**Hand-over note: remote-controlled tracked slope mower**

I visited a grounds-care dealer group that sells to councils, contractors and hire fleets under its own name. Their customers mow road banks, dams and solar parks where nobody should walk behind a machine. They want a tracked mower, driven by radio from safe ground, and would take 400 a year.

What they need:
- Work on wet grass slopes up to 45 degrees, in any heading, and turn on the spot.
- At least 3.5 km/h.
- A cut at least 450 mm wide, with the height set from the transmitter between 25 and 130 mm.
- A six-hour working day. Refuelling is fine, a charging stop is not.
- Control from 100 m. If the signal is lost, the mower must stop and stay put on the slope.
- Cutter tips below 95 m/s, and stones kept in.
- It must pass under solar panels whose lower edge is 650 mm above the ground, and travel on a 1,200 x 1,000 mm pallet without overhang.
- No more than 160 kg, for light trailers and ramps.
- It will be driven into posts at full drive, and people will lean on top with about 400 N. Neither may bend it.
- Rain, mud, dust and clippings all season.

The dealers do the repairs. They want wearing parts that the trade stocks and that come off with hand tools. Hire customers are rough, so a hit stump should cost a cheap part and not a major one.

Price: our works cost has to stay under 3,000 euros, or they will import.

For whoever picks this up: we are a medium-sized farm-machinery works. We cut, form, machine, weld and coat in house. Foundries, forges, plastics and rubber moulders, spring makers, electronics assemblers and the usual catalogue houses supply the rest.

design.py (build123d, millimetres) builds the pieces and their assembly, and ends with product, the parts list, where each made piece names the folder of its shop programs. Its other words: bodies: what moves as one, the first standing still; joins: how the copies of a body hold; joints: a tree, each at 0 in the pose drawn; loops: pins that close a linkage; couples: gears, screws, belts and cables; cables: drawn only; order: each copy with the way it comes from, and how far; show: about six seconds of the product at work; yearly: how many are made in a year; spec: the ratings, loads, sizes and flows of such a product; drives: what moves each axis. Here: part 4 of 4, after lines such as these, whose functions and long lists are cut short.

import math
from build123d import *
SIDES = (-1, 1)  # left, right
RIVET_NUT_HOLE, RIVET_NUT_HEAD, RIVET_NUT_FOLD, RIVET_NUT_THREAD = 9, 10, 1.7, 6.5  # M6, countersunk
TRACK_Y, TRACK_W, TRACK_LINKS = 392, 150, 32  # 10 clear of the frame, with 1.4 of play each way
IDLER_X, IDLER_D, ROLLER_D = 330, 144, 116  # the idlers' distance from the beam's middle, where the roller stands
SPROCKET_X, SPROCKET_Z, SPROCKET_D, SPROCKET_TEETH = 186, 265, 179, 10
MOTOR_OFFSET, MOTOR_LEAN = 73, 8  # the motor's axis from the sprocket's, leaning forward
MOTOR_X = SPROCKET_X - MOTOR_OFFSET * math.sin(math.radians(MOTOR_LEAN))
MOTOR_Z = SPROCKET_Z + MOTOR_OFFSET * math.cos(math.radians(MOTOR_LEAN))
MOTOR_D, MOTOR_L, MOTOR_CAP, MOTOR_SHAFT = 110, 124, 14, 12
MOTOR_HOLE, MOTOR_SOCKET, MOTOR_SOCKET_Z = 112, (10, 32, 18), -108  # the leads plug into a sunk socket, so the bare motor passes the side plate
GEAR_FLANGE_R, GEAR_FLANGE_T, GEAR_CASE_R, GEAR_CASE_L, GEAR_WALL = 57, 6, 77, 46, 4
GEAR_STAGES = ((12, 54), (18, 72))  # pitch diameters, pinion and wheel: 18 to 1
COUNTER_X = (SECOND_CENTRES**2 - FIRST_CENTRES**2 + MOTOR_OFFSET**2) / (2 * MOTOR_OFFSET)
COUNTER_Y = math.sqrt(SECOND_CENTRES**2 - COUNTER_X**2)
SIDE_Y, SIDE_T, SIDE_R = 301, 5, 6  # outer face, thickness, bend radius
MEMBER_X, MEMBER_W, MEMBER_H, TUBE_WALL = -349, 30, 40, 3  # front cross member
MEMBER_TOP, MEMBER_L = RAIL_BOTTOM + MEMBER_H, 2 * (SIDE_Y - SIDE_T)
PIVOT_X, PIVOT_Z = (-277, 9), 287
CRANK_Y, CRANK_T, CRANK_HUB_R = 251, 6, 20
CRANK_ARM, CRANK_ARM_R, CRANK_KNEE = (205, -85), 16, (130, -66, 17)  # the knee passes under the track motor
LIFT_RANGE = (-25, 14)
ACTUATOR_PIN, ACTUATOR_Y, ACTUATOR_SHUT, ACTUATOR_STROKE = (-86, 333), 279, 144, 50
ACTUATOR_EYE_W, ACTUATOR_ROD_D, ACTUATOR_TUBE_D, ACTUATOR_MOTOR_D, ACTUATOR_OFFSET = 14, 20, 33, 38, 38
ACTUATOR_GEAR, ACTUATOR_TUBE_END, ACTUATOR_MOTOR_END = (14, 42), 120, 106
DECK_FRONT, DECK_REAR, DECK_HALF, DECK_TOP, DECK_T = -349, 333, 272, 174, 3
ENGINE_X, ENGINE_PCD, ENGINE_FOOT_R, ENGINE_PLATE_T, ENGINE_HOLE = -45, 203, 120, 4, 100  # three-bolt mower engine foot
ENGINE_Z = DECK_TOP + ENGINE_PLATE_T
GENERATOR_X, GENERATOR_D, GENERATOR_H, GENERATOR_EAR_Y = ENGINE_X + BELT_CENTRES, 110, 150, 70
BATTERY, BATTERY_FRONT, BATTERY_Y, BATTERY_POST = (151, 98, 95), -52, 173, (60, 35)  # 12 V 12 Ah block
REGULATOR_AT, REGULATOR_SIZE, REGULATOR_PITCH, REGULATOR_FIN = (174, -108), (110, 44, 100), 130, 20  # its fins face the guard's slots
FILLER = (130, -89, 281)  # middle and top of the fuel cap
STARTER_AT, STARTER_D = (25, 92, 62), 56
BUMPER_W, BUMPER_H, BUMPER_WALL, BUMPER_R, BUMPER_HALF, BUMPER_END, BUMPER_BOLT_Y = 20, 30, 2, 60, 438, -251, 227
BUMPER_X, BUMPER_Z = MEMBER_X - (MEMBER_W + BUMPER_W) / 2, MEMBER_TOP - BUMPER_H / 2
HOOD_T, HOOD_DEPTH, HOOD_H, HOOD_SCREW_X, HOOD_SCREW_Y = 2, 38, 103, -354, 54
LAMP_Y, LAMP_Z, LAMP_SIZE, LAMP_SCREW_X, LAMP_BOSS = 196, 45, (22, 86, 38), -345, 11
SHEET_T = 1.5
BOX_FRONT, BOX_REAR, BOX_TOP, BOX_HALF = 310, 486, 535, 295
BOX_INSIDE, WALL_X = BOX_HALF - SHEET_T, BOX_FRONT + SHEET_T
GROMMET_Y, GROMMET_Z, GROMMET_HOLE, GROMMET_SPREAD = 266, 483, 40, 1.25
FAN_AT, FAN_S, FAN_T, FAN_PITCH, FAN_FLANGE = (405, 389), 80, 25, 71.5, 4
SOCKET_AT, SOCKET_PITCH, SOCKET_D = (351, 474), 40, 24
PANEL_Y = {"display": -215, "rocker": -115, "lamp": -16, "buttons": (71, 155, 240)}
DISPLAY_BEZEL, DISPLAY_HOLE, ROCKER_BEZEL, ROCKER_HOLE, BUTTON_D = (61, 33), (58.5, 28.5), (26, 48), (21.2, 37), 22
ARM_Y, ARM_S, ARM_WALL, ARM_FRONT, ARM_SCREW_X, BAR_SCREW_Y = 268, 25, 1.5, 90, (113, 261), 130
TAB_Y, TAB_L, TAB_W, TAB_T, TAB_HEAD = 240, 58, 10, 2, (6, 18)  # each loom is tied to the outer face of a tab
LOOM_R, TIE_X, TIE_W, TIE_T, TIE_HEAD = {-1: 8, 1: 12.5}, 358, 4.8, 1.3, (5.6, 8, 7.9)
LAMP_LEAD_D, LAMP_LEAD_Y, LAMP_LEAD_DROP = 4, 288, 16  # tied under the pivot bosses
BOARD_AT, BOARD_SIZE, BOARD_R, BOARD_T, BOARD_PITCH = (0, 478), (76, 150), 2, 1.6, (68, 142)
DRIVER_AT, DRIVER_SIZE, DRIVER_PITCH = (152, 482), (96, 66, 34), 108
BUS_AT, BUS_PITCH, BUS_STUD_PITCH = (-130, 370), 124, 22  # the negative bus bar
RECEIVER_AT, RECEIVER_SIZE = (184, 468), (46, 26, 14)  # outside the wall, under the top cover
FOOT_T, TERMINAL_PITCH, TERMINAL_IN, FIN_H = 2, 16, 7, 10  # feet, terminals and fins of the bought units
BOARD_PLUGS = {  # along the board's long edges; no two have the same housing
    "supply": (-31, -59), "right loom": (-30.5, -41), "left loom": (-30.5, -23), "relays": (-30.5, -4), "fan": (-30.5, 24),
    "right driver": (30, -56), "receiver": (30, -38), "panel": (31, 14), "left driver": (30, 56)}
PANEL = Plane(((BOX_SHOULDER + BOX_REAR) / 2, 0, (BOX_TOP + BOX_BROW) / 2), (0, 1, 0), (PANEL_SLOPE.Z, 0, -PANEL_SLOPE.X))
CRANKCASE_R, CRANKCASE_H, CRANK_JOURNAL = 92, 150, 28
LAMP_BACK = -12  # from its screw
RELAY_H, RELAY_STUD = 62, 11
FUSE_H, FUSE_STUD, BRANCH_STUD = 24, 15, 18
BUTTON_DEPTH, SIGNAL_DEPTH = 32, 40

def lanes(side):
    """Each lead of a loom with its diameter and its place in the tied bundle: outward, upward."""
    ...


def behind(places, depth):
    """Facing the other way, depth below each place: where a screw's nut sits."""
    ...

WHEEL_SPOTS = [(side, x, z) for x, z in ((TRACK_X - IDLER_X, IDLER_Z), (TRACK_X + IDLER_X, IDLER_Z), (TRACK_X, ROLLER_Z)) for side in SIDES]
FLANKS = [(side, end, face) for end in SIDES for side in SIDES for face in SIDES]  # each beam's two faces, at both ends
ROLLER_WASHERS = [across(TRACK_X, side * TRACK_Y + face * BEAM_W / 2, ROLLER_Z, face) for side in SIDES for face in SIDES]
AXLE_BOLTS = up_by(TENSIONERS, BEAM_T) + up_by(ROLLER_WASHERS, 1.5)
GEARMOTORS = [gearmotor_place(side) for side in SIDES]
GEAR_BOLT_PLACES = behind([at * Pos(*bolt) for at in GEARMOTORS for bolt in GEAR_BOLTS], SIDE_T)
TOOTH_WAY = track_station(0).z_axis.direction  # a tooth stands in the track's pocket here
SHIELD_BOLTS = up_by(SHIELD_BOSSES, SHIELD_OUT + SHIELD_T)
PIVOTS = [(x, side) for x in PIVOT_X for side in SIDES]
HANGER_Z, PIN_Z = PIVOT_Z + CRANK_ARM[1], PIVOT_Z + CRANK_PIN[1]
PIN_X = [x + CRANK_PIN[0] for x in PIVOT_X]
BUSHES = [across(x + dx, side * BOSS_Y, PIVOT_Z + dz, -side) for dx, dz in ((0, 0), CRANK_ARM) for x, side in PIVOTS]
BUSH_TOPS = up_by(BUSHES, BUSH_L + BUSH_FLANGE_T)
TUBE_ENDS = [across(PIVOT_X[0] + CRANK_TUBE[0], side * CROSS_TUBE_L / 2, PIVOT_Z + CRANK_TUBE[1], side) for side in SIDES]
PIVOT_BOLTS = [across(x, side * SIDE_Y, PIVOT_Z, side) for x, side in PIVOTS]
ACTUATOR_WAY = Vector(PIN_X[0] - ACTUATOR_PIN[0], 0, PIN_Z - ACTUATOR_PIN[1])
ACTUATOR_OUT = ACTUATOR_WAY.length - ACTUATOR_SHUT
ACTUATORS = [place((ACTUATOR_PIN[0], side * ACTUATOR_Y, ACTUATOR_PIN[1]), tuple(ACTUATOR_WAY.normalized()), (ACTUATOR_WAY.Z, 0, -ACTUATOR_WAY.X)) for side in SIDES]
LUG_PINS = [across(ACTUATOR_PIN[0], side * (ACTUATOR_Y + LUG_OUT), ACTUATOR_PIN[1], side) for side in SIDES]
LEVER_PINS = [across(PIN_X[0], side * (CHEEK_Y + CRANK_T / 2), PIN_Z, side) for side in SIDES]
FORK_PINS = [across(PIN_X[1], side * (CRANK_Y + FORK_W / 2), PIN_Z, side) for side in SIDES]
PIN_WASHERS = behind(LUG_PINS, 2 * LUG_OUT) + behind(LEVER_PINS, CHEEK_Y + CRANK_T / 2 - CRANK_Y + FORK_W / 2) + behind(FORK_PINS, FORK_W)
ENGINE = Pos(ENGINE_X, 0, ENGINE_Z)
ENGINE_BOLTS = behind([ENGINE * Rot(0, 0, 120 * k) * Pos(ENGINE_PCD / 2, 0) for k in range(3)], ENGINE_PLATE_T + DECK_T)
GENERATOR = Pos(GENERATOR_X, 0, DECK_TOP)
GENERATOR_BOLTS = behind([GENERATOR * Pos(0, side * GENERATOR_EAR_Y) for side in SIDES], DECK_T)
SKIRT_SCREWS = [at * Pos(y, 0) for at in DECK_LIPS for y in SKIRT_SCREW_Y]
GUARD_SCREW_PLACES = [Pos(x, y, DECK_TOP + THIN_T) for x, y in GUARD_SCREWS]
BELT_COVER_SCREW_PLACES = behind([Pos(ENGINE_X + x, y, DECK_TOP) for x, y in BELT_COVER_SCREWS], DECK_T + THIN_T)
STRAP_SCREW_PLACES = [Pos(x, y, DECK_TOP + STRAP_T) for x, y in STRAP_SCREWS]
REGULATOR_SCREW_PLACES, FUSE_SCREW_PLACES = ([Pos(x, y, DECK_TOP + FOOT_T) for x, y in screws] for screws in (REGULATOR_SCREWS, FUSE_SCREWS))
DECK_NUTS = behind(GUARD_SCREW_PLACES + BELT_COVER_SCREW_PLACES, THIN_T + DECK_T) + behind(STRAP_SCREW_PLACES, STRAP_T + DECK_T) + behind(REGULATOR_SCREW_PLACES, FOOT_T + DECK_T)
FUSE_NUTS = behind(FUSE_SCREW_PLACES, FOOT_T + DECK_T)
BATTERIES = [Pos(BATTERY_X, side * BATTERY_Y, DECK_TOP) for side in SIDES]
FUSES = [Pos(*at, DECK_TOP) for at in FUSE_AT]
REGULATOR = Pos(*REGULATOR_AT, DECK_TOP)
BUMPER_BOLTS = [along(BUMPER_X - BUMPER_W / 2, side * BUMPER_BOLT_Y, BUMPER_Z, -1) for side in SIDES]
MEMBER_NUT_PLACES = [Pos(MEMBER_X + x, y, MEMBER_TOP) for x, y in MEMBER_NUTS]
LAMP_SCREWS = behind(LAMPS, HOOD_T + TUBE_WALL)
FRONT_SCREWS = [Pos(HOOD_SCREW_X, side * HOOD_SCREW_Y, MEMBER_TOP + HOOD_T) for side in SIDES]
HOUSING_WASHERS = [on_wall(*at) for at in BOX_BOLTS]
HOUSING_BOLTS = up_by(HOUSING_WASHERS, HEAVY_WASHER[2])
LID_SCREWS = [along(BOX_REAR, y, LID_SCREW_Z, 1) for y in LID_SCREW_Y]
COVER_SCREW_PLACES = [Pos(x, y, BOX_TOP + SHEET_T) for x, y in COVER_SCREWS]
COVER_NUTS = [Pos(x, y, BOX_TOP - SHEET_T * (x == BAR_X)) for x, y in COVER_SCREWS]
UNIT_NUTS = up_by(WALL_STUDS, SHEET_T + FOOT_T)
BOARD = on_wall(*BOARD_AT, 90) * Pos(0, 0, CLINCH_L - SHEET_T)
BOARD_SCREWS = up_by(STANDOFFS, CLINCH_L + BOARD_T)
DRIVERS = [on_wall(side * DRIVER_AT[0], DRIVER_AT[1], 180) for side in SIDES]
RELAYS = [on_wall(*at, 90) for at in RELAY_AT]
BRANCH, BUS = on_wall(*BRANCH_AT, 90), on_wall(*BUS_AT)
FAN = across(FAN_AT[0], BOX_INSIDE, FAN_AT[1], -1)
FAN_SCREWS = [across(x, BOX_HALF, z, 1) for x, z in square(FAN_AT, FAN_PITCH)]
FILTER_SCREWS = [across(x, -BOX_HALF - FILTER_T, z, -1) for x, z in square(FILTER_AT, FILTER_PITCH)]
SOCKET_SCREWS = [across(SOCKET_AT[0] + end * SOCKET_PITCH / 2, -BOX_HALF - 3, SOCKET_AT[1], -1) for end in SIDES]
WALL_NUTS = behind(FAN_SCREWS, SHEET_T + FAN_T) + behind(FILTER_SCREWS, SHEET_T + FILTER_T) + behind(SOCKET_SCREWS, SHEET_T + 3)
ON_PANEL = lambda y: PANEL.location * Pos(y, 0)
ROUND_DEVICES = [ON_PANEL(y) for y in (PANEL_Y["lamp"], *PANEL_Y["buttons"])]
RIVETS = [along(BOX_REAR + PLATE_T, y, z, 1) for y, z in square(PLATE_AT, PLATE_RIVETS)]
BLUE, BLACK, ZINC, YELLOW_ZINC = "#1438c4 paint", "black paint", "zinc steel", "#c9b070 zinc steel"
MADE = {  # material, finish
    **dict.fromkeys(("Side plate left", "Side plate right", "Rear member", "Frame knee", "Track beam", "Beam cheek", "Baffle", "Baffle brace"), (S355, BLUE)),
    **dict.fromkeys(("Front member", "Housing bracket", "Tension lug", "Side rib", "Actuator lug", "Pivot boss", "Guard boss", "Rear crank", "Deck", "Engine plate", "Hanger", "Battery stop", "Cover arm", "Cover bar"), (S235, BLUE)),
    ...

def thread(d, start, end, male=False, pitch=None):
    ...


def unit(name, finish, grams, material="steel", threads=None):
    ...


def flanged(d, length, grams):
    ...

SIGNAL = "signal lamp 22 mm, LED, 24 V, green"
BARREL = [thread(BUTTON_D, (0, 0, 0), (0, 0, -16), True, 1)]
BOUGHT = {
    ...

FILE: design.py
    "Battery display": unit("battery gauge 24 V, LCD, snap-in 58.5 x 28.5", "#3c444c plastic", 22, "ABS"), "Light switch": unit("sealed rocker switch 24 V 10 A, snap-in 21 x 37", "black plastic", 28, "PA6"),
    "Power lamp": unit(SIGNAL, "white plastic", 16, "PA6", BARREL), "Power lamp lens": unit(SIGNAL, "#109060 plastic", 4, "PC"),
    **{name: unit(f"stainless vandal-proof button, 22 mm, {kind}, 24 V 10 A", "stainless steel", 34, "stainless steel 304", BARREL)
       for name, kind in (("Power button", "latching"), ("Start button", "momentary"), ("Stop button", "latching, normally closed"))},
    "Panel nut": unit("panel nut M22 x 1", "nickel", 5, "brass", [thread(BUTTON_D, (0, 0, 0), (0, 0, 3), pitch=1)]),
    **dict.fromkeys(("Grommet left", "Grommet right"), {**unit("push-in membrane grommet 40 for 1.5 mm sheet, pierced for each lead", "black rubber", 8, "rubber"), "flexible": True}),
    "Standoff": {"bought": "STANDOFF M3x10", "finish": BLUE}, "Wall stud": {"bought": "STUD M4x10", "finish": BLUE},  # coated with the wall, their threads masked
    "Blind rivet": {**unit("aluminium blind rivet 3.2 x 6, dome head", "aluminium", 0.3, "aluminium"), "set": True},
    **{name: {**unit(f"countersunk blind rivet nut M6, steel, for a wall of {wall}", ZINC, 3.4, threads=[thread(6, (0, 0, -wall - RIVET_NUT_FOLD), (0, 0, -wall - RIVET_NUT_FOLD - RIVET_NUT_THREAD))]), "set": True}
       for name, wall in (("Front nut", TUBE_WALL), ("Cover nut", ARM_WALL))},
    **dict.fromkeys(("Guard screw", "Sprocket guard screw", "Belt cover screw", "Strap screw", "Regulator screw", "Lid screw"), flanged(6, 12, 7.5)),
    **dict.fromkeys(("Front screw", "Cover screw", "Skirt screw"), flanged(6, 16, 8.2)),
    "Axle bolt": {**flanged(8, 20, 17), "finish": YELLOW_ZINC},
    **dict.fromkeys(("Gearmotor bolt", "Engine bolt"), flanged(8, 20, 17)),
    "Sprocket bolt": {**flanged(8, 20, 17), "bought": "self-locking flange bolt M8 x 20, class 8.8, with a nylon patch to DIN 267-28"},  # the key carries the torque
    **dict.fromkeys(("Generator bolt", "Housing bolt"), flanged(8, 16, 15.5)),
    "Bumper bolt": {"bought": "ISO4017 M8x65", "finish": YELLOW_ZINC},
    **{name: {"bought": size} for name, size in {
        "Tension nut": "ISO4032 M10", "Tie rod nut": "ISO4032 M8", "Pivot nut": "ISO7040 M12", "Bumper nut": "ISO7040 M8", "Wall nut": "ISO10511 M4", "Unit nut": "ISO10511 M4",
        "Pivot bolt": "ISO4017 M12x70", "Hanger bolt": "ISO4017 M12x30", "Pin washer": "ISO7089 M8", "Shear pin": "ISO2338 4x12",
        "Board screw": "ISO7045 M3x6", "Fuse screw": "ISO7045 M4x8", "Wall screw": "ISO7045 M4x12", "Filter screw": "ISO7045 M4x16", "Fan screw": "ISO7045 M4x35", "Lamp screw": "ISO4762 M6x16",
        "Clinch nut": "CLINCH M6", "Deck nut": "CLINCH M6", "Skirt nut": "CLINCH M6", "Fuse nut": "CLINCH M4"}.items()},
}


def named(piece, *numbers):
    return [f"{piece}-{n}" for n in numbers]


def every(piece, count):
    return named(piece, *range(1, count + 1))


def each(number, *pieces):
    return [f"{piece}-{number}" for piece in pieces]


def put(names, way, travel):
    return {"put": [names] if isinstance(names, str) else names, "from": [round(v, 4) for v in way], "travel": travel}


def driven_in(piece, places, travel, first=1):
    """Steps for screws, nuts and washers that go on along their own axes."""
    ways = {}
    for n, at in enumerate(places, first):
        ways.setdefault(tuple(round(v, 4) + 0.0 for v in at.z_axis.direction), []).append(f"{piece}-{n}")
    return [put(names, way, travel) for way, names in ways.items()]


def led_in(piece, places, travel, onward, first=1):
    """The same for those that are first brought alongside, from onward."""
    return [{"put": [f"{piece}-{n}"], "path": [[round(v, 2) for v in at.z_axis.direction * travel], list(onward)]} for n, at in enumerate(places, first)]


def group(name, first, *steps):
    return {"group": name, "steps": [{"put": [first] if isinstance(first, str) else first}, *steps]}


def hinge(name, on, at, axis=(0, -1, 0), **more):
    return {"name": name, "type": "hinge", "on": on, "moves": name, "at": list(at), "axis": list(axis), **more}


HANDS = list(zip((1, 2), SIDES, ("left", "right")))
WHEEL_NAMES = [f"{hand} {kind}" for kind in ("front idler", "rear idler", "roller") for _, _, hand in HANDS]
WHEEL_COPIES = every("Idler", 4) + every("Roller", 2)
GEARMOTOR_PARTS = ("Gear case", "Gearbox bearing", "Gearbox seal", "Motor stator", "Motor end shield", "Motor brake", "Motor armature", "Gearbox countershaft", "Gearbox output shaft")
ENGINE_PARTS = each(1, "Engine block", "Engine shroud", "Fuel tank", "Air cleaner", "Silencer")
TRANSMITTER_PARTS = each(1, "Transmitter", "Transmitter display") + every("Transmitter stick", 2)
ABOVE, BELOW, AHEAD, ASTERN = (0, 0, 1), (0, 0, -1), (-1, 0, 0), (1, 0, 0)
PANEL_OUT = tuple(PANEL.z_dir)

bodies = {
    "frame": ["Side plate left-1"],
    "lift": ["Cross tube-1", *every("Front crank", 2), *every("Crank cheek", 2), *every("Tube plug", 2),
             *every("Lever pin", 2), *every("Pin sleeve", 2), *named("Pin washer", 3, 4), *named("Split pin", 3, 4)],  # the linkage's pins are free to turn in their holes
    "deck": [*each(1, "Deck", "Baffle", "Engine plate", "Generator stator", "Generator belt", "Generator guard", "Belt cover"), *ENGINE_PARTS, *TRANSMITTER_PARTS, *every("Hanger", 4), *every("Hanger bolt", 4),
             *named("Pivot bush", 5, 6, 7, 8), *every("Skirt", 2), *every("Skirt strip", 2), *every("Skirt screw", 10), *every("Engine bolt", 3), *every("Generator bolt", 2), *every("Guard screw", 4),
             *every("Hanger nut", 4), *every("Skirt nut", 10), *every("Deck nut", 14), *every("Belt cover screw", 4), *every("Baffle brace", 4),
             *every("Battery", 2), *every("Battery stop", 4), *every("Battery strap", 2), *every("Battery pad", 6), *every("Strap screw", 4),
             *each(1, "Main fuse", "Charging fuse", "Charge regulator"), *every("Fuse nut", 4), *every("Fuse screw", 4), *every("Regulator screw", 2)],
    "blade": [*each(1, "Crankshaft", "Crankshaft key", "Blade hub", "Blade", "Blade washer", "Blade bolt"), *every("Shear pin", 2)],
    "generator": ["Generator rotor-1"],
    "fan": ["Fan rotor-1"],
}
joints = [
    hinge("lift", "frame", (PIVOT_X[0], 0, PIVOT_Z), range=list(LIFT_RANGE)),
    hinge("deck", "lift", (PIVOT_X[0] + CRANK_ARM[0], 0, HANGER_Z)),
    hinge("blade", "deck", (ENGINE_X, 0, ENGINE_Z), BELOW),
    hinge("generator", "deck", (GENERATOR_X, 0, DECK_TOP), BELOW),
    hinge("fan", "frame", FAN.position),
]
loops = []
couples = [{"follows": "generator", "drive": "blade", "between": ["Generator rotor-1", "Blade hub-1"], "belt": "Generator belt-1"}]
drives = [
    {"joint": "blade", "by": ["Engine block-1", "Crankshaft-1"], "rated": 13, "peak": 14, "speed": 18000},  # 3,000 rpm, 79 m/s at the tips
    {"joint": "lift", "by": ["Actuator case-1", "Actuator rod-1"], "rated": 185, "peak": 185, "speed": 4.7, "brake": True},
]
joins = [
    *[[plate, member, "weld"] for plate in each(1, "Side plate left", "Side plate right") for member in each(1, "Front member", "Rear member")],  # MIG fillets throughout
    *[[piece, "Deck-1", "weld"] for piece in ("Baffle-1", "Engine plate-1", *every("Hanger", 4), *every("Baffle brace", 4), *every("Battery stop", 4))],
    *[[piece, "Baffle-1", "weld"] for piece in every("Baffle brace", 4)],
    *[[f"Hanger nut-{n}", f"Hanger-{n}", "weld"] for n in range(1, 5)],
    *[[piece, "Housing tub-1", "weld"] for piece in (*each(1, "Housing side left", "Housing side right", "Cover bar"), *every("Cover arm", 2), *every("Wall rib", 2))],
    *[[piece, "Housing tub-1", "press"] for piece in (*every("Clinch nut", 3), *every("Wall stud", 12), *every("Standoff", 4))],
    *[[piece, "Deck-1", "press"] for piece in every("Deck nut", 14) + every("Fuse nut", 4)],
    *[[f"Skirt nut-{n}", f"Skirt strip-{1 + (n > 5)}", "press"] for n in range(1, 11)],
    *[[piece, "Blade hub-1", "press"] for piece in every("Shear pin", 2)],
    *[[piece, "Bumper-1", "press"] for piece in every("Bumper plug", 2)],
    *[[piece, "Front member-1", "stake"] for piece in every("Front nut", 2)],
    *[[f"Cover nut-{n}", tube, "stake"] for n, tube in enumerate(named("Cover arm", 1, 1) + ["Cover bar-1"] + named("Cover arm", 2, 2) + ["Cover bar-1"], 1)],
    *[[f"Lead tie-{n}", f"Pivot boss-{n}", "tie"] for n in range(1, 5)],
    *[[piece, "Cross tube-1", "press"] for piece in every("Tube plug", 2)],
    *[[piece, "Housing tub-1", "snap"] for piece in each(1, "Grommet left", "Grommet right")],
    *[[piece, "Lid-1", "snap"] for piece in each(1, "Battery display", "Light switch")],
    *[[piece, "Lid-1", "stake"] for piece in every("Blind rivet", 4)],
    *[[f"Tension stud-{n}", f"Tensioner-{n}", "weld"] for n in range(1, 9)],
    *[[f"Lamp lens-{n}", f"Lamp-{n}", "glue"] for n in (1, 2)],  # sealed in by the lamp's maker
    ["Receiver-1", "Housing tub-1", "glue"],  # foam tape
    ["Transmitter-1", "Engine shroud-1", "rests"],
]
for k, (name, copy, (side, x, z)) in enumerate(zip(WHEEL_NAMES, WHEEL_COPIES, WHEEL_SPOTS), 1):
    clips, outers = named("Circlip", 2 * k - 1, 2 * k), named("Bearing outer ring", 2 * k - 1, 2 * k)
    bodies[name] = [copy, *clips, *outers]
    joints.append(hinge(name, "frame", (x, side * TRACK_Y, z)))
    joins += [[outer, copy, "press"] for outer in outers] + [[clip, copy, "snap"] for clip in clips]
    if "idler" in name:
        couples.append({"follows": name, "drive": name.split()[0] + " track", "between": [copy, f"Sprocket-{2 - k % 2}"], "belt": f"Track-{2 - k % 2}"})
for n, side, hand in HANDS:
    plate, beam, motor = f"Side plate {hand}-1", f"Track beam-{n}", GEARMOTORS[n - 1]
    bodies |= {
        f"{hand} track": each(n, "Sprocket", "Gearbox output shaft", "Sprocket key", "Sprocket washer", "Sprocket bolt"),
        f"{hand} countershaft": [f"Gearbox countershaft-{n}"], f"{hand} armature": [f"Motor armature-{n}"],
        f"{hand} rear crank": [f"Rear crank-{n}", f"Fork pin-{n}", *each(n + 4, "Pin washer", "Split pin")],
        f"{hand} tie rod": [f"Tie rod-{n}", *named("Fork end", 2 * n - 1, 2 * n), *named("Tie rod nut", 2 * n - 1, 2 * n)],
        f"{hand} actuator": each(n, "Actuator case", "Actuator wiper"), f"{hand} actuator rod": [f"Actuator rod-{n}"],
    }
    joints += [
        hinge(f"{hand} track", "frame", (SPROCKET_X, side * TRACK_Y, SPROCKET_Z)),
        hinge(f"{hand} countershaft", "frame", (motor * Pos(COUNTER_X, COUNTER_Y, GEAR_FLANGE_T)).position),
        hinge(f"{hand} armature", "frame", (MOTOR_X, side * SIDE_Y, MOTOR_Z)),
        hinge(f"{hand} rear crank", "frame", (PIVOT_X[1], side * CRANK_Y, PIVOT_Z)),
        hinge(f"{hand} tie rod", "lift", (PIN_X[0], side * CRANK_Y, PIN_Z)),
        hinge(f"{hand} actuator", "frame", ACTUATORS[n - 1].position),
        {"name": f"{hand} actuator rod", "type": "slide", "on": f"{hand} actuator", "moves": f"{hand} actuator rod", "at": list(ACTUATORS[n - 1].position), "axis": list(ACTUATOR_WAY.normalized()),
         "range": [-ACTUATOR_OUT, ACTUATOR_STROKE - ACTUATOR_OUT]},
    ]
    loops += [
        {"between": [f"{hand} actuator rod", "lift"], "at": [PIN_X[0], side * ACTUATOR_Y, PIN_Z], "axis": [0, 1, 0]},
        {"between": [f"{hand} tie rod", f"{hand} rear crank"], "at": [PIN_X[1], side * CRANK_Y, PIN_Z], "axis": [0, 1, 0]},
        {"between": [f"{hand} rear crank", "deck"], "at": [PIVOT_X[1] + CRANK_ARM[0], side * CRANK_Y, HANGER_Z], "axis": [0, 1, 0]},
    ]
    couples += [
        {"follows": f"{hand} countershaft", "drive": f"{hand} track", "ratio": -GEAR_STAGES[1][1] / GEAR_STAGES[1][0], "between": each(n, "Gearbox countershaft", "Gearbox output shaft"), "unit": True},
        {"follows": f"{hand} armature", "drive": f"{hand} countershaft", "ratio": -GEAR_STAGES[0][1] / GEAR_STAGES[0][0], "between": each(n, "Motor armature", "Gearbox countershaft"), "unit": True},
    ]
    drives.append({"joint": f"{hand} track", "by": each(n, "Motor stator", "Motor armature"), "rated": 55, "peak": 110, "speed": 667, "brake": True})
    joins += [[piece, plate, "weld"] for piece in (beam, f"Side rib-{n}", f"Frame knee-{n}", *named("Pivot boss", n, n + 2), *named("Actuator lug", 2 * n - 1, 2 * n))]
    joins += [[f"Beam cheek-{n}", beam, "weld"], [f"Hood face-{n}", "Hood strip-1", "weld"], *[[f"Frame knee-{n}", piece, "weld"] for piece in ("Rear member-1", beam, f"Beam cheek-{n}")],
              [f"Lid ledge-{n}", f"Housing side {hand}-1", "weld"], [f"Lid seal-{n}", f"Lid ledge-{n}", "glue"], [f"Cover arm-{n}", "Cover bar-1", "weld"], *[[piece, "Cross tube-1", "weld"] for piece in each(n, "Front crank", "Crank cheek")]]
    joins += [[f"Housing bracket-{n}", "Rear member-1", "weld"], [f"Hood sole-{n}", f"Hood face-{n}", "weld"], [f"Loom tie {hand}-1", f"Wall rib-{n}", "tie"]]
    joins += [[f"Battery pad-{3 * n - k}", piece, "glue"] for k, piece in enumerate([f"Battery stop-{2 * n}", *each(n, "Battery strap", "Battery strap")])]
    joins += [[f"Tension lug-{k}", beam if face == side else f"Beam cheek-{n}", "weld"] for k, (s, _, face) in enumerate(FLANKS, 1) if s == side]
    joins += [[boss, beam, "weld"] for boss in named("Guard boss", 3 * n - 2, 3 * n - 1, 3 * n)]

# Screws without a lock nut go in with thread locker. The M12 bolts draw their bronze bushes down with 30 N m
order = [{"put": ["Front member-1"]}, put("Side plate left-1", (0, -1, 0), 60),
         group("rear member", "Rear member-1", put(every("Housing bracket", 2), ABOVE, 20)), put("@rear member", ASTERN, 80), put("Side plate right-1", (0, 1, 0), 60)]
for n, side, hand in HANDS:  # the frame is welded in a jig, each cheek against a gauge block, then coated
    out, inward = (0, side, 0), (0, -side, 0)
    lugs = {way: [f"Tension lug-{k}" for k, (s, _, face) in enumerate(FLANKS, 1) if (s, face) == (side, way)] for way in SIDES}
    order += [group(f"{hand} beam", f"Track beam-{n}", put(f"Beam cheek-{n}", BELOW, 90), *[put(lugs[way], (0, way, 0), 20) for way in SIDES], put(named("Guard boss", 3 * n - 2, 3 * n - 1, 3 * n), out, 20)), put(f"@{hand} beam", out, 60),
              put(f"Side rib-{n}", out, 30), put(f"Frame knee-{n}", BELOW, 200), put(named("Pivot boss", n, n + 2), inward, 50), put(f"Actuator lug-{2 * n - 1}", ABOVE, 20), put(f"Actuator lug-{2 * n}", ABOVE, 20)]
for k, (name, copy, (side, _, _)) in enumerate(zip(WHEEL_NAMES, WHEEL_COPIES, WHEEL_SPOTS), 1):
    out = (0, side, 0)
    order += [group(name, copy, put(f"Circlip-{2 * k - 1}", (0, -side, 0), 15), put(each(2 * k - 1, "Bearing outer ring", "Bearing inner ring"), out, 50), put(f"Bearing spacer-{k}", out, 35),
                    put(each(2 * k, "Bearing outer ring", "Bearing inner ring"), out, 25), put(f"Circlip-{2 * k}", out, 15),
                    put(f"Wheel spacer-{2 * k - 1}", (0, -side, 0), 15), put(f"Wheel spacer-{2 * k}", out, 15)),
              put(f"@{name}", BELOW, 130), put(f"Axle-{k}", out, 80)]
for k, (_, end, _) in enumerate(FLANKS, 1):
    order += [group(f"tensioner {k}", f"Tensioner-{k}", put(f"Tension stud-{k}", (-end, 0, 0), 20), put(f"Tension nut-{2 * k - 1}", (-end, 0, 0), 70)),
              put(f"@tensioner {k}", (end, 0, 0), 120), put(f"Tension nut-{2 * k}", (-end, 0, 0), 50)]
order += [*driven_in("Roller washer", ROLLER_WASHERS, 10), *driven_in("Axle bolt", AXLE_BOLTS, 25)]
for n, side, hand in HANDS:
    out = (0, side, 0)
    order += [put(each(n, *GEARMOTOR_PARTS), out, 160), *driven_in("Gearmotor bolt", GEAR_BOLT_PLACES[4 * n - 4:4 * n], 25, 4 * n - 3), put(f"Sprocket key-{n}", (TOOTH_WAY.X, 0, TOOTH_WAY.Y), 10),
              put(f"Sprocket-{n}", out, 60), put(f"Sprocket washer-{n}", out, 10), put(f"Sprocket bolt-{n}", out, 25)]
order += [
    *driven_in("Front nut", MEMBER_NUT_PLACES, 15), put(every("Bumper sleeve", 2), AHEAD, 50), put("Bumper-1", AHEAD, 150), put(every("Bumper plug", 2), ASTERN, 15),
    *driven_in("Bumper bolt", BUMPER_BOLTS, 70), put(every("Bumper nut", 2), ASTERN, 25),
    group("hoods", "Hood strip-1", put(every("Hood face", 2), AHEAD, 10), put(every("Hood sole", 2), BELOW, 10)), put("@hoods", ABOVE, 120), *driven_in("Front screw", FRONT_SCREWS, 120),
    *[put(each(n, "Lamp", "Lamp lens"), ASTERN, 60) for n in (1, 2)], *driven_in("Lamp screw", LAMP_SCREWS, 70),
    group("front crank", "Cross tube-1", *[put(f"{piece}-{n}", (0, side, 0), 70) for piece in ("Front crank", "Crank cheek") for n, side, _ in HANDS]), put("@front crank", ABOVE, 250),
    *driven_in("Tube plug", TUBE_ENDS, 20),
    *[put(f"Rear crank-{n}", (0, -side, 0), 110) for n, side, _ in HANDS],
    *driven_in("Pivot bush", BUSHES[:4], 15), *driven_in("Pivot bolt", PIVOT_BOLTS, 80), *driven_in("Pivot nut", BUSH_TOPS[:4], 25),
    *[group(f"hanger {n}", f"Hanger-{n}", put(f"Hanger nut-{n}", (0, side, 0), 10)) for n, (_, side) in enumerate(PIVOTS, 1)],
    *[group(f"strip {n}", f"Skirt strip-{n}", put(named("Skirt nut", *range(5 * n - 4, 5 * n + 1)), way, 10)) for n, way in ((1, ASTERN), (2, AHEAD))],
    *[group(f"strap {n}", f"Battery strap-{n}", put(f"Battery pad-{3 * n - 2}", BELOW, 10), put(f"Battery pad-{3 * n - 1}", ASTERN, 10)) for n in (1, 2)],
    group("hub", "Blade hub-1", put(every("Shear pin", 2), BELOW, 15)),
    group("cutter", "Deck-1", *driven_in("Deck nut", DECK_NUTS, 10), *driven_in("Fuse nut", FUSE_NUTS, 10), put("Baffle-1", BELOW, 100), put(every("Baffle brace", 4), BELOW, 100),
          put(["Engine plate-1", *every("Battery stop", 4)], ABOVE, 20), *[put(f"@hanger {n}", ABOVE, 20) for n in range(1, 5)],
          put(every("Skirt", 2), BELOW, 100), *[put(f"@strip {n}", BELOW, 100) for n in (1, 2)], *driven_in("Skirt screw", SKIRT_SCREWS, 25),
          put(each(1, "Main fuse", "Charging fuse", "Charge regulator"), ABOVE, 40), *driven_in("Fuse screw", FUSE_SCREW_PLACES, 30), *driven_in("Regulator screw", REGULATOR_SCREW_PLACES, 120),
          put(each(1, "Generator stator", "Generator rotor"), ABOVE, 160), *driven_in("Generator bolt", GENERATOR_BOLTS, 25),
          put([*ENGINE_PARTS, "Crankshaft-1"], ABOVE, 250), *driven_in("Engine bolt", ENGINE_BOLTS, 25),
          put("Crankshaft key-1", (0, 1, 0), 10), put("@hub", BELOW, 80),
          {"put": ["Generator belt-1"], "in_place": "wound"},  # endless, laid on while the generator is slid forward
          put("Belt cover-1", BELOW, 90), *driven_in("Belt cover screw", BELT_COVER_SCREW_PLACES, 20),
          put("Blade-1", BELOW, 40), put("Blade washer-1", BELOW, 20), put("Blade bolt-1", BELOW, 45), put("Generator guard-1", ASTERN, 200), *driven_in("Guard screw", GUARD_SCREW_PLACES, 20),
          *[step for n, side, _ in HANDS for step in (put(f"Battery pad-{3 * n}", (0, -side, 0), 10), {"put": [f"Battery-{n}"], "path": [[0, 0, 40], [0, side * 160, 0]]}, put(f"@strap {n}", ABOVE, 110))],
          *driven_in("Strap screw", STRAP_SCREW_PLACES, 110)),
    put("@cutter", BELOW, 480), *driven_in("Pivot bush", BUSHES[4:], 15, 5),
    *led_in("Hanger bolt", BUSH_TOPS[4:6], 45, (0, 0, 340)), *led_in("Hanger bolt", BUSH_TOPS[6:], 45, (200, 0, 0), 3),
]
for n, side, hand in HANDS:
    order += [group(f"{hand} tie rod", f"Tie rod-{n}", *[put(f"{piece}-{2 * n - k}", way, 35) for piece in ("Tie rod nut", "Fork end") for k, way in ((1, AHEAD), (0, ASTERN))]),
              {"put": [f"@{hand} tie rod"], "path": [[20, 0, 20], [20, 0, 80]]}, put(each(n, "Actuator case", "Actuator wiper", "Actuator rod"), ABOVE, 90)]
order += [
    put(every("Pin sleeve", 2), ABOVE, 180), *driven_in("Actuator pin", LUG_PINS, 45), *driven_in("Lever pin", LEVER_PINS, 70), *driven_in("Fork pin", FORK_PINS, 35),
    *led_in("Pin washer", PIN_WASHERS, 30, (0, 0, 210)), {"put": every("Split pin", 6), "in_place": "opened"},
    *[{"put": [f"Track-{n}"], "in_place": "wound"} for n in (1, 2)],  # endless, levered over the wheels while the tensioners are slack
    *[put(f"Sprocket guard-{n}", (0, side, 0), 60) for n, side, _ in HANDS], *driven_in("Sprocket guard screw", SHIELD_BOLTS, 20),
    *[group(f"{hand} wall", f"Housing side {hand}-1", put(f"Lid ledge-{n}", (0, -side, 0), 20)) for n, side, hand in HANDS],
    group("housing", "Housing tub-1", put(every("Clinch nut", 3) + every("Wall stud", 12) + every("Standoff", 4), AHEAD, 15), put(every("Wall rib", 2), ASTERN, 20),
          *[put(f"@{hand} wall", (0, side, 0), 20) for _, side, hand in HANDS], put("Cover bar-1", AHEAD, 30), put(every("Cover arm", 2), AHEAD, 40),
          *driven_in("Cover nut", COVER_NUTS, 15), put(each(1, "Grommet left", "Grommet right"), ASTERN, 15), put(every("Lid seal", 2), PANEL_OUT, 20)),
    put("@housing", ASTERN, 260), *led_in("Housing washer", HOUSING_WASHERS[:2], 60, (130, 40, 0)), *led_in("Housing washer", HOUSING_WASHERS[2:], 60, (130, -40, 0), 3),
    *driven_in("Housing bolt", HOUSING_BOLTS, 190),
    put(each(1, "Fan frame", "Fan rotor"), (0, -1, 0), 30), put(each(1, "Inlet filter", "Filter mat", "Charging socket"), (0, -1, 0), 30),
    *driven_in("Fan screw", FAN_SCREWS, 40), *driven_in("Wall screw", SOCKET_SCREWS, 15), *driven_in("Filter screw", FILTER_SCREWS, 20),
    *led_in("Wall nut", WALL_NUTS, 26, (170, 0, 0)), put("Receiver-1", AHEAD, 20),
    put([*every("Motor driver", 2), *every("Solenoid relay", 2), *each(1, "Branch fuses", "Bus bar", "Control board")], ASTERN, 180), *driven_in("Unit nut", UNIT_NUTS, 180), *driven_in("Board screw", BOARD_SCREWS, 180),
    {"put": [*each(1, "Loom tie left", "Loom tie right"), *every("Lead tie", 4)], "in_place": "tied"},
    group("lid", "Lid-1", put(each(1, "Battery display", "Light switch", "Power lamp", "Power lamp lens", "Power button", "Start button", "Stop button"), PANEL_OUT, 50),
          *driven_in("Panel nut", behind(ROUND_DEVICES, SHEET_T), 45), put("Data plate-1", ASTERN, 10), *driven_in("Blind rivet", RIVETS, 12)),
    put("@lid", PANEL_OUT, 160), *driven_in("Lid screw", LID_SCREWS, 15), put("Top cover-1", ABOVE, 40), *driven_in("Cover screw", COVER_SCREW_PLACES, 20),
    put(TRANSMITTER_PARTS, ABOVE, 120),
]


def lead(d, colour, *stations):
    """A cable through stations (point), (point, direction) or (point, direction, body); where none is given, it heads from the last station to the next."""
    stations = [s if isinstance(s, list) else [s] for s in stations]
    points = [Vector(*s[0]) for s in stations]
    heading = lambda k: (points[k + 1] - points[k]).normalized() + (points[k] - points[k - 1]).normalized()
    ways = [(Vector(*s[1]) if len(s) > 1 else heading(k)).normalized() for k, s in enumerate(stations)]
    return {"d": d, "finish": f"{colour} rubber", "through": [[s[2] if len(s) > 2 else "frame", [round(v, 1) for v in p], [round(v, 3) for v in way]] for s, p, way in zip(stations, points, ways)]}


def loom(side, name, first=0):
    """A lead's lane in the loom that runs behind the units, is tied to its tab, and leaves through a grommet."""
    offset, stations = lanes(side)[name][1], []
    for (x, y, z), (dx, dy, dz), spread in (((420, 120, 418), (0, 1, 0), 1), ((418, 192, 406), (0, 1, 0.5), 1), ((394, 262, 468), (-1, -0.45, 1), 1), ((TIE_X, TAB_Y + LOOM_R[side], GROMMET_Z), (-1, 0.05, 0.15), 1),
                                            ((WALL_X + 4, GROMMET_Y, GROMMET_Z), AHEAD, GROMMET_SPREAD), ((BOX_FRONT - 6, GROMMET_Y, GROMMET_Z), AHEAD, GROMMET_SPREAD), ((228, 250, 466), (-1, -0.3, -0.35), 1))[first:]:
        way = Vector(dx, side * dy, dz).normalized()
        outward = Vector(way.Y, -way.X).normalized()
        stations.append([Vector(x, side * y, z) + (outward * side * offset.X + outward.cross(way) * offset.Y) * spread, way])
    return stations


def spot(unit_place, *at):
    return (unit_place * Pos(*at)).position


def plug(name, pin=0):
    x, y = BOARD_PLUGS[name]
    return spot(BOARD, x, y + 4.2 * pin, BOARD_T)


def driver(side, name):
    return spot(DRIVERS[side > 0], TERMINAL_PITCH * (2 - ("signal", "plus", "minus", "A", "B").index(name)), DRIVER_SIZE[1] / 2 - TERMINAL_IN, DRIVER_SIZE[2])


def stud(k, end):
    """The input (-1) or output (1) of the contactor (0) or the starter solenoid (1)."""
    return spot(RELAYS[k], end * RELAY_STUD, 0, RELAY_H)

def bus(k):
    return spot(BUS, k * BUS_STUD_PITCH, 0, FUSE_H)


def branch(way):
    """The feed (0), or the outlet to the board (-1) or to the charging socket (1)."""
    return spot(BRANCH, BRANCH_STUD if way else -BRANCH_STUD, 9 * way, FUSE_H)


def arch(d, colour, start, end, x):
    """A lead between two units on the front wall, bowed out to x."""
    return lead(d, colour, [start, ASTERN], [(x, (start.Y + end.Y) / 2, (start.Z + end.Z) / 2), (0, end.Y - start.Y, end.Z - start.Z)], [end, AHEAD])


def on_deck(*stations):
    return [[point, way, "deck"] for point, way in stations]


def post(side, pole):
    return spot(BATTERIES[side > 0], BATTERY_POST[0], pole * BATTERY_POST[1], BATTERY[2] + 6)


def fuse(k, end):
    """The battery's side (-1) or the far side (1) of the main fuse (0) or the charging fuse (1)."""
    return spot(FUSES[k], end * FUSE_STUD, 0, FUSE_H)


def regulator(k):
    """Minus (-2), the three phases, plus (2)."""
    return spot(REGULATOR, k * TERMINAL_PITCH, REGULATOR_FIN / 2, REGULATOR_SIZE[2] + FIN_H)


def crankcase(angle, z):
    return spot(ENGINE * Rot(0, 0, angle), CRANKCASE_R, 0, z)


# Supply: two 12 V blocks in series on the deck, with the main fuse (100 A) beside them; their minus is earthed on the engine, and from there on the bus bar, on 16 mm2 cores
#   27.6 V charging rail, 55 A: generator (three phases of 45 A) - regulator - 60 A fuse - battery, on 10 mm2 cores. At that float voltage the blocks limit their own current
#   24 V drive rail, 70 A, 140 A for seconds: main fuse - contactor - two motor drivers (40 A, 80 A peak) - track motors (35 A each), back by a bus stud each, on 10 mm2 cores
#   24 V starter rail, 80 A: main fuse - starter solenoid - starter motor, back through the engine, on 16 mm2 cores
#   24 V branches, fused where they leave the main rail: 7.5 A for the charging socket (5 A, 1.5 mm2), 15 A for the board (12 A, 2.5 mm2)
#   24 V lift rail, 7.5 A fuse on the board: two relays reverse both actuators (2.5 A each)
#   24 V board rail, 7.5 A fuse on the board: the power button feeds display, power lamp, fan (0.15 A), the lamps through the light switch (1.5 A)
#     and the 5 V converter (receiver, microcontroller, tilt sensor, the drivers' inputs; 0.15 A)
#   24 V run rail, from the board rail through the stop button: coils of contactor, starter solenoid and relays, and both brakes (1 A each), each switched by a transistor.
#     Stop, loss of the radio's signal or a tilt past 48 degrees drops the contactor, applies the brakes and earths the ignition. Start is an input of the microcontroller
#   The microcontroller ramps the drives to 1 m/s2. As the nose rises it flattens that ramp, to 0.2 m/s2 at 40 degrees, slows the mower and lowers the deck to a cut of 70
# Each lead from a plug of the board holds all the cores of its load
LAMP_LEAD_Z = PIVOT_Z - LAMP_LEAD_DROP
PANEL_LEADS = ((PANEL_Y["buttons"][2], BUTTON_DEPTH), (PANEL_Y["buttons"][1], BUTTON_DEPTH), (PANEL_Y["buttons"][0], BUTTON_DEPTH), (PANEL_Y["lamp"], SIGNAL_DEPTH), (PANEL_Y["rocker"], 26), (PANEL_Y["display"], 14))
RECEIVER_TOP = (BOX_FRONT - RECEIVER_SIZE[2], RECEIVER_AT[0], RECEIVER_AT[1])
cables = [
    lead(8, "black", *on_deck((post(-1, 1), (0.6, 0.2, 1)), ((116, -112, 326), (0.4, 0.8, 0.7)), ((128, 0, 346), (0, 1, 0)), ((116, 112, 326), (-0.4, 0.8, -0.7)), (post(1, -1), (-0.6, 0.2, -1)))),
    lead(8, "black", *on_deck((post(-1, -1), (-0.7, 0.5, 0.5)), ((36, -140, 294), (-0.2, 1, 0)), (crankcase(-43, 112), (-0.3, 1, 0)))),
    lead(8, "red", *on_deck((post(1, 1), (-0.4, -1, 0.5)), ((62, 140, 290), (0, -1, -0.2)), ((62, 106, 250), (0.1, 0, -1)), (fuse(0, -1), BELOW))),
    lead(7, "red", *on_deck((fuse(1, -1), (0, 1, 0)), (fuse(0, -1), (0, 1, 0)))),
    lead(7, "red", *on_deck((regulator(2), ABOVE), ((200, -30, 346), (-0.1, 1, 0)), ((170, 70, 330), (-0.4, 0.7, -0.8)), ((124, 88, 240), (-0.5, 0, -1)), (fuse(1, 1), (-0.5, 0, -1)))),
    lead(7, "black", *on_deck((regulator(-2), (-0.5, 0, 1)), ((96, -128, 310), (-0.7, -1, 0)), ((82, -178, 298), (0, -1, -0.4)), (post(-1, -1), (0, -1, -1)))),
    *[lead(7, "yellow", *on_deck((spot(GENERATOR * Rot(0, 0, 17 * k), 0, -GENERATOR_D / 2, 128), (0, -1, 0)), (regulator(k), (0, -1, -1)))) for k in (-1, 0, 1)],
    lead(5, "black", *on_deck((spot(ENGINE, FILLER[0], FILLER[1] - 13, 176), (0, -1, 0)), ((72, -132, 334), (-0.4, -0.1, -1)), ((76, -112, 304), (0.5, 1, -0.6)))),  # the tank's breather hose
    lead(8, "red", [stud(1, -1), (0, -1, 0)], [stud(0, -1), (0, -1, 0)]),
    lead(7, "red", [stud(0, -1), (0, -1, 0)], [branch(0), (-0.8, -1, 0)]),
    lead(7, "red", [stud(0, 1), (1, 0.3, 0.5)], [(392, 106, 432), (-0.2, 0.7, 0.8)], [driver(1, "plus"), (-1, 0.2, 0.2)]),
    arch(7, "red", stud(0, 1), driver(-1, "plus"), 412),
    arch(7, "black", driver(1, "minus"), bus(1), 436),
    arch(7, "black", driver(-1, "minus"), bus(-1), 384),
    arch(4, "red", branch(-1), plug("supply", -1), 372),
    arch(4, "black", bus(0), plug("supply", 1), 392),
    *[lead(3, colour, [(SOCKET_AT[0], 22 - BOX_HALF, SOCKET_AT[1] - down), (0, 1, -0.6)], (SOCKET_AT[0] + 4, -236, 432 - down), (372, y, end.Z + 16), [end, AHEAD])
      for colour, down, y, end in (("red", 4, -100, branch(1)), ("black", 9, -200, bus(-2)))],
    *[arch(4, "black", plug("relays", k - 0.5), spot(RELAYS[1 - k], 0, 13, RELAY_H - 6), 400) for k in (0, 1)],
    *[lead(4, "black", [plug("panel", k - 2.5), ASTERN], [(366, (plug("panel", k - 2.5).Y + y) / 2, 470), (0, (y - plug("panel").Y) / 60, -1)], [spot(ON_PANEL(y), 0, 0, -depth), (1, 0, 0.4)]) for k, (y, depth) in enumerate(PANEL_LEADS)],
    lead(4, "black", [plug("receiver"), ASTERN], (386, 64, 470), *loom(1, "receiver")[:-1], [(272, 232, RECEIVER_AT[1] + 4), (0, -1, -0.2)], [Vector(RECEIVER_TOP) + (0, 16, 0), (1, -0.6, 0)]),
    lead(2, "black", [Vector(RECEIVER_TOP) - (0, 18, 0), (-1, -0.6, 0)], [(150, 0, 468), (-1, -0.6, 0)], [(98, -17, 550), (-0.2, 0, 1)]),  # both aerials end free in the top cover's notch, at right angles
    lead(2, "black", [Vector(RECEIVER_TOP) - (0, 8, 0), (-1, -0.3, 0.2)], [(196, 130, 500), (-0.5, -1, 0.2)], [(184, 70, 506), (0, -1, 0)]),
    lead(3, "black", [plug("fan"), ASTERN], (420, 20, 400), [(440, 140, 366), (0, 1, 0)], [(FAN_AT[0] + 31, BOX_INSIDE - FAN_T, FAN_AT[1] - 27), (0, 1, 0)]),
]
for n, side, hand in HANDS:
    socket = lambda k: spot(GEARMOTORS[n - 1], MOTOR_OFFSET + MOTOR_D / 2 - MOTOR_SOCKET[0], 10 * k * side, MOTOR_SOCKET_Z)
    to_motor = lambda k: [[socket(k) + (2, side * 8, 52), (-0.3, -0.4 * side, -1)], [socket(k), (SPROCKET_X - MOTOR_X, 0, SPROCKET_Z - MOTOR_Z)]]
    from_driver = lambda pole, k: [[driver(side, pole), (1, 0, -1)], *loom(side, pole, 1)] if side < 0 else [[driver(side, pole), (1, -0.3, 0)], [(398, 212 + 3 * k, 460 - 5 * k), (0, 1, 0.3)], *loom(side, pole, 3)]
    from_board = lambda pin, lane: [[plug(f"{hand} loom", pin), ASTERN], *loom(side, lane)]
    cables += [
        arch(4, "black", plug(f"{hand} driver"), driver(side, "signal"), 376),
        *[lead(7, colour, *from_driver(pole, k), *to_motor(k)) for colour, pole, k in (("red", "A", -1), ("black", "B", 1))],
        lead(4, "black", *from_board(0, "brake"), *to_motor(0)),
        lead(5, "black", *from_board(side, "actuator"), (130, side * 264, 432), [(30, side * ACTUATOR_Y, 410), AHEAD],
             [(ACTUATORS[n - 1] * Pos(ACTUATOR_OFFSET, 0, ACTUATOR_GEAR[0])).position, ACTUATOR_WAY, f"{hand} actuator"]),
        lead(LAMP_LEAD_D, "red", *from_board(-side, "lamp"), (130, side * 272, 410), [(104, side * 283, 320), (-0.1, 0, -1)],
             *[[(x, side * LAMP_LEAD_Y, LAMP_LEAD_Z), AHEAD] for x in (60, *PIVOT_X[::-1])], [(-322, side * 256, 290), (-0.2, -side, 1)],
             *([[(-350, -266, 322), (-0.6, -1, 0.8)], [(-366, -292, 358), ABOVE], [(-362, -266, 386), (0.2, 1, 0)]] if side < 0 else [[(-326, 232, 326), (-0.3, -0.2, 1)]]),
             [(LAMP_SCREW_X + LAMP_BACK, side * (LAMP_Y + 30), MEMBER_TOP + HOOD_T + LAMP_Z), (-1, 0, -0.4)]),
    ]
STARTER_LOOP = ([(250, 250, 440), (-1, -1.5, -1)], [(180, 165, 425), (-1, 0, 0.2)], [(90, 200, 435), (-1, 0.4, -0.4)])  # the starter lies furthest ahead, so its lead has more slack under the top cover
for d, colour, start, lane, first, dx, end in (  # to the deck, with a loop for its travel
    (8, "red", [[stud(1, -1), (0.7, 1, 0.3)]], "supply", 1, 27, [((70, 112, 292), (0.7, -0.4, -0.6)), (fuse(0, 1), BELOW)]),
    (8, "red", [[stud(1, 1), (1, 0.8, 0.2)]], "starter", 1, 0, [(spot(ENGINE, STARTER_AT[0], STARTER_AT[1] + STARTER_D / 2, 134), (0.2, -1, 0))]),
    (8, "black", [[bus(2), ASTERN], (404, -20, 384)], "earth", 0, 18, [((28, 112, 304), (0.4, -1, -0.1)), (crankcase(36, 120), (-0.1, -1, 0))]),
    (4, "black", [[plug("right loom", -2), ASTERN]], "ignition", 0, 9, [((24, 112, 316), (0.4, -1, 0)), (crankcase(36, 134), (-0.1, -1, 0))]),
):
    over_motor = [*loom(1, lane, first)[:-1], *STARTER_LOOP] if lane == "starter" else [*loom(1, lane, first), (105 + dx, 226, 428)]
    cables.append(lead(d, colour, *start, *over_motor, [(-12 + dx, 220, 360), (-1, -0.3, -1)], *on_deck(((-28 + dx, 168, 316), (0.35, -1, -0.3)), *end)))


def travelled(*angles):
    """Both sprockets turned so far, and the rollers that run on their tracks."""
    return {f"{hand} {wheel}": round(angle * share) for (_, _, hand), angle in zip(HANDS, angles) for wheel, share in (("track", 1), ("roller", SPROCKET_D / ROLLER_D))}


product = {
    "name": "Remote-controlled tracked slope mower",
    "yearly": 400,
    "pieces": {**{name: {"folder": name.lower().replace(" ", "_"), "material": material, "finish": finish} for name, (material, finish) in MADE.items()}, **BOUGHT},
    "bodies": bodies,
    "joins": joins,
    "joints": joints,
    "loops": loops,
    "couples": couples,
    "drives": drives,
    "cables": cables,
    "order": order,
    "show": [
        {"move": {"lift": LIFT_RANGE[1]}, "seconds": 1},
        {"move": {"lift": -19, "blade": 1080, "fan": 1080}, "seconds": 1.5},
        {"move": {"blade": 3240, "fan": 3240, **travelled(540, 540)}, "seconds": 2, "steady": True},
        {"move": {"blade": 4320, "fan": 4320, **travelled(720, 360)}, "seconds": 1, "steady": True},
        {"move": {"lift": 0}, "seconds": 1},
    ],
    "spec": {  # across a slope or nose downhill it stands to 54 degrees or more; nose uphill to 58 at the lowest cut, 55 at a cut of 70, 54 as drawn and 51 at the highest
        "size": [900, 930, 535], "grams": 144000, "volts": 24,
        "loads": [
            {"on": "Bumper-1", "newtons": 1150, "way": list(ASTERN), "at": [BUMPER_X - BUMPER_W / 2, BUMPER_HALF - BUMPER_R, BUMPER_Z]},  # both tracks push
            {"on": "Cover arm-1", "newtons": 400, "way": list(BELOW), "at": [ARM_SCREW_X[0], -ARM_Y, BOX_TOP]},  # someone leans on it
            {"joint": "left track", "newton_metres": 110},
        ],
    },
}
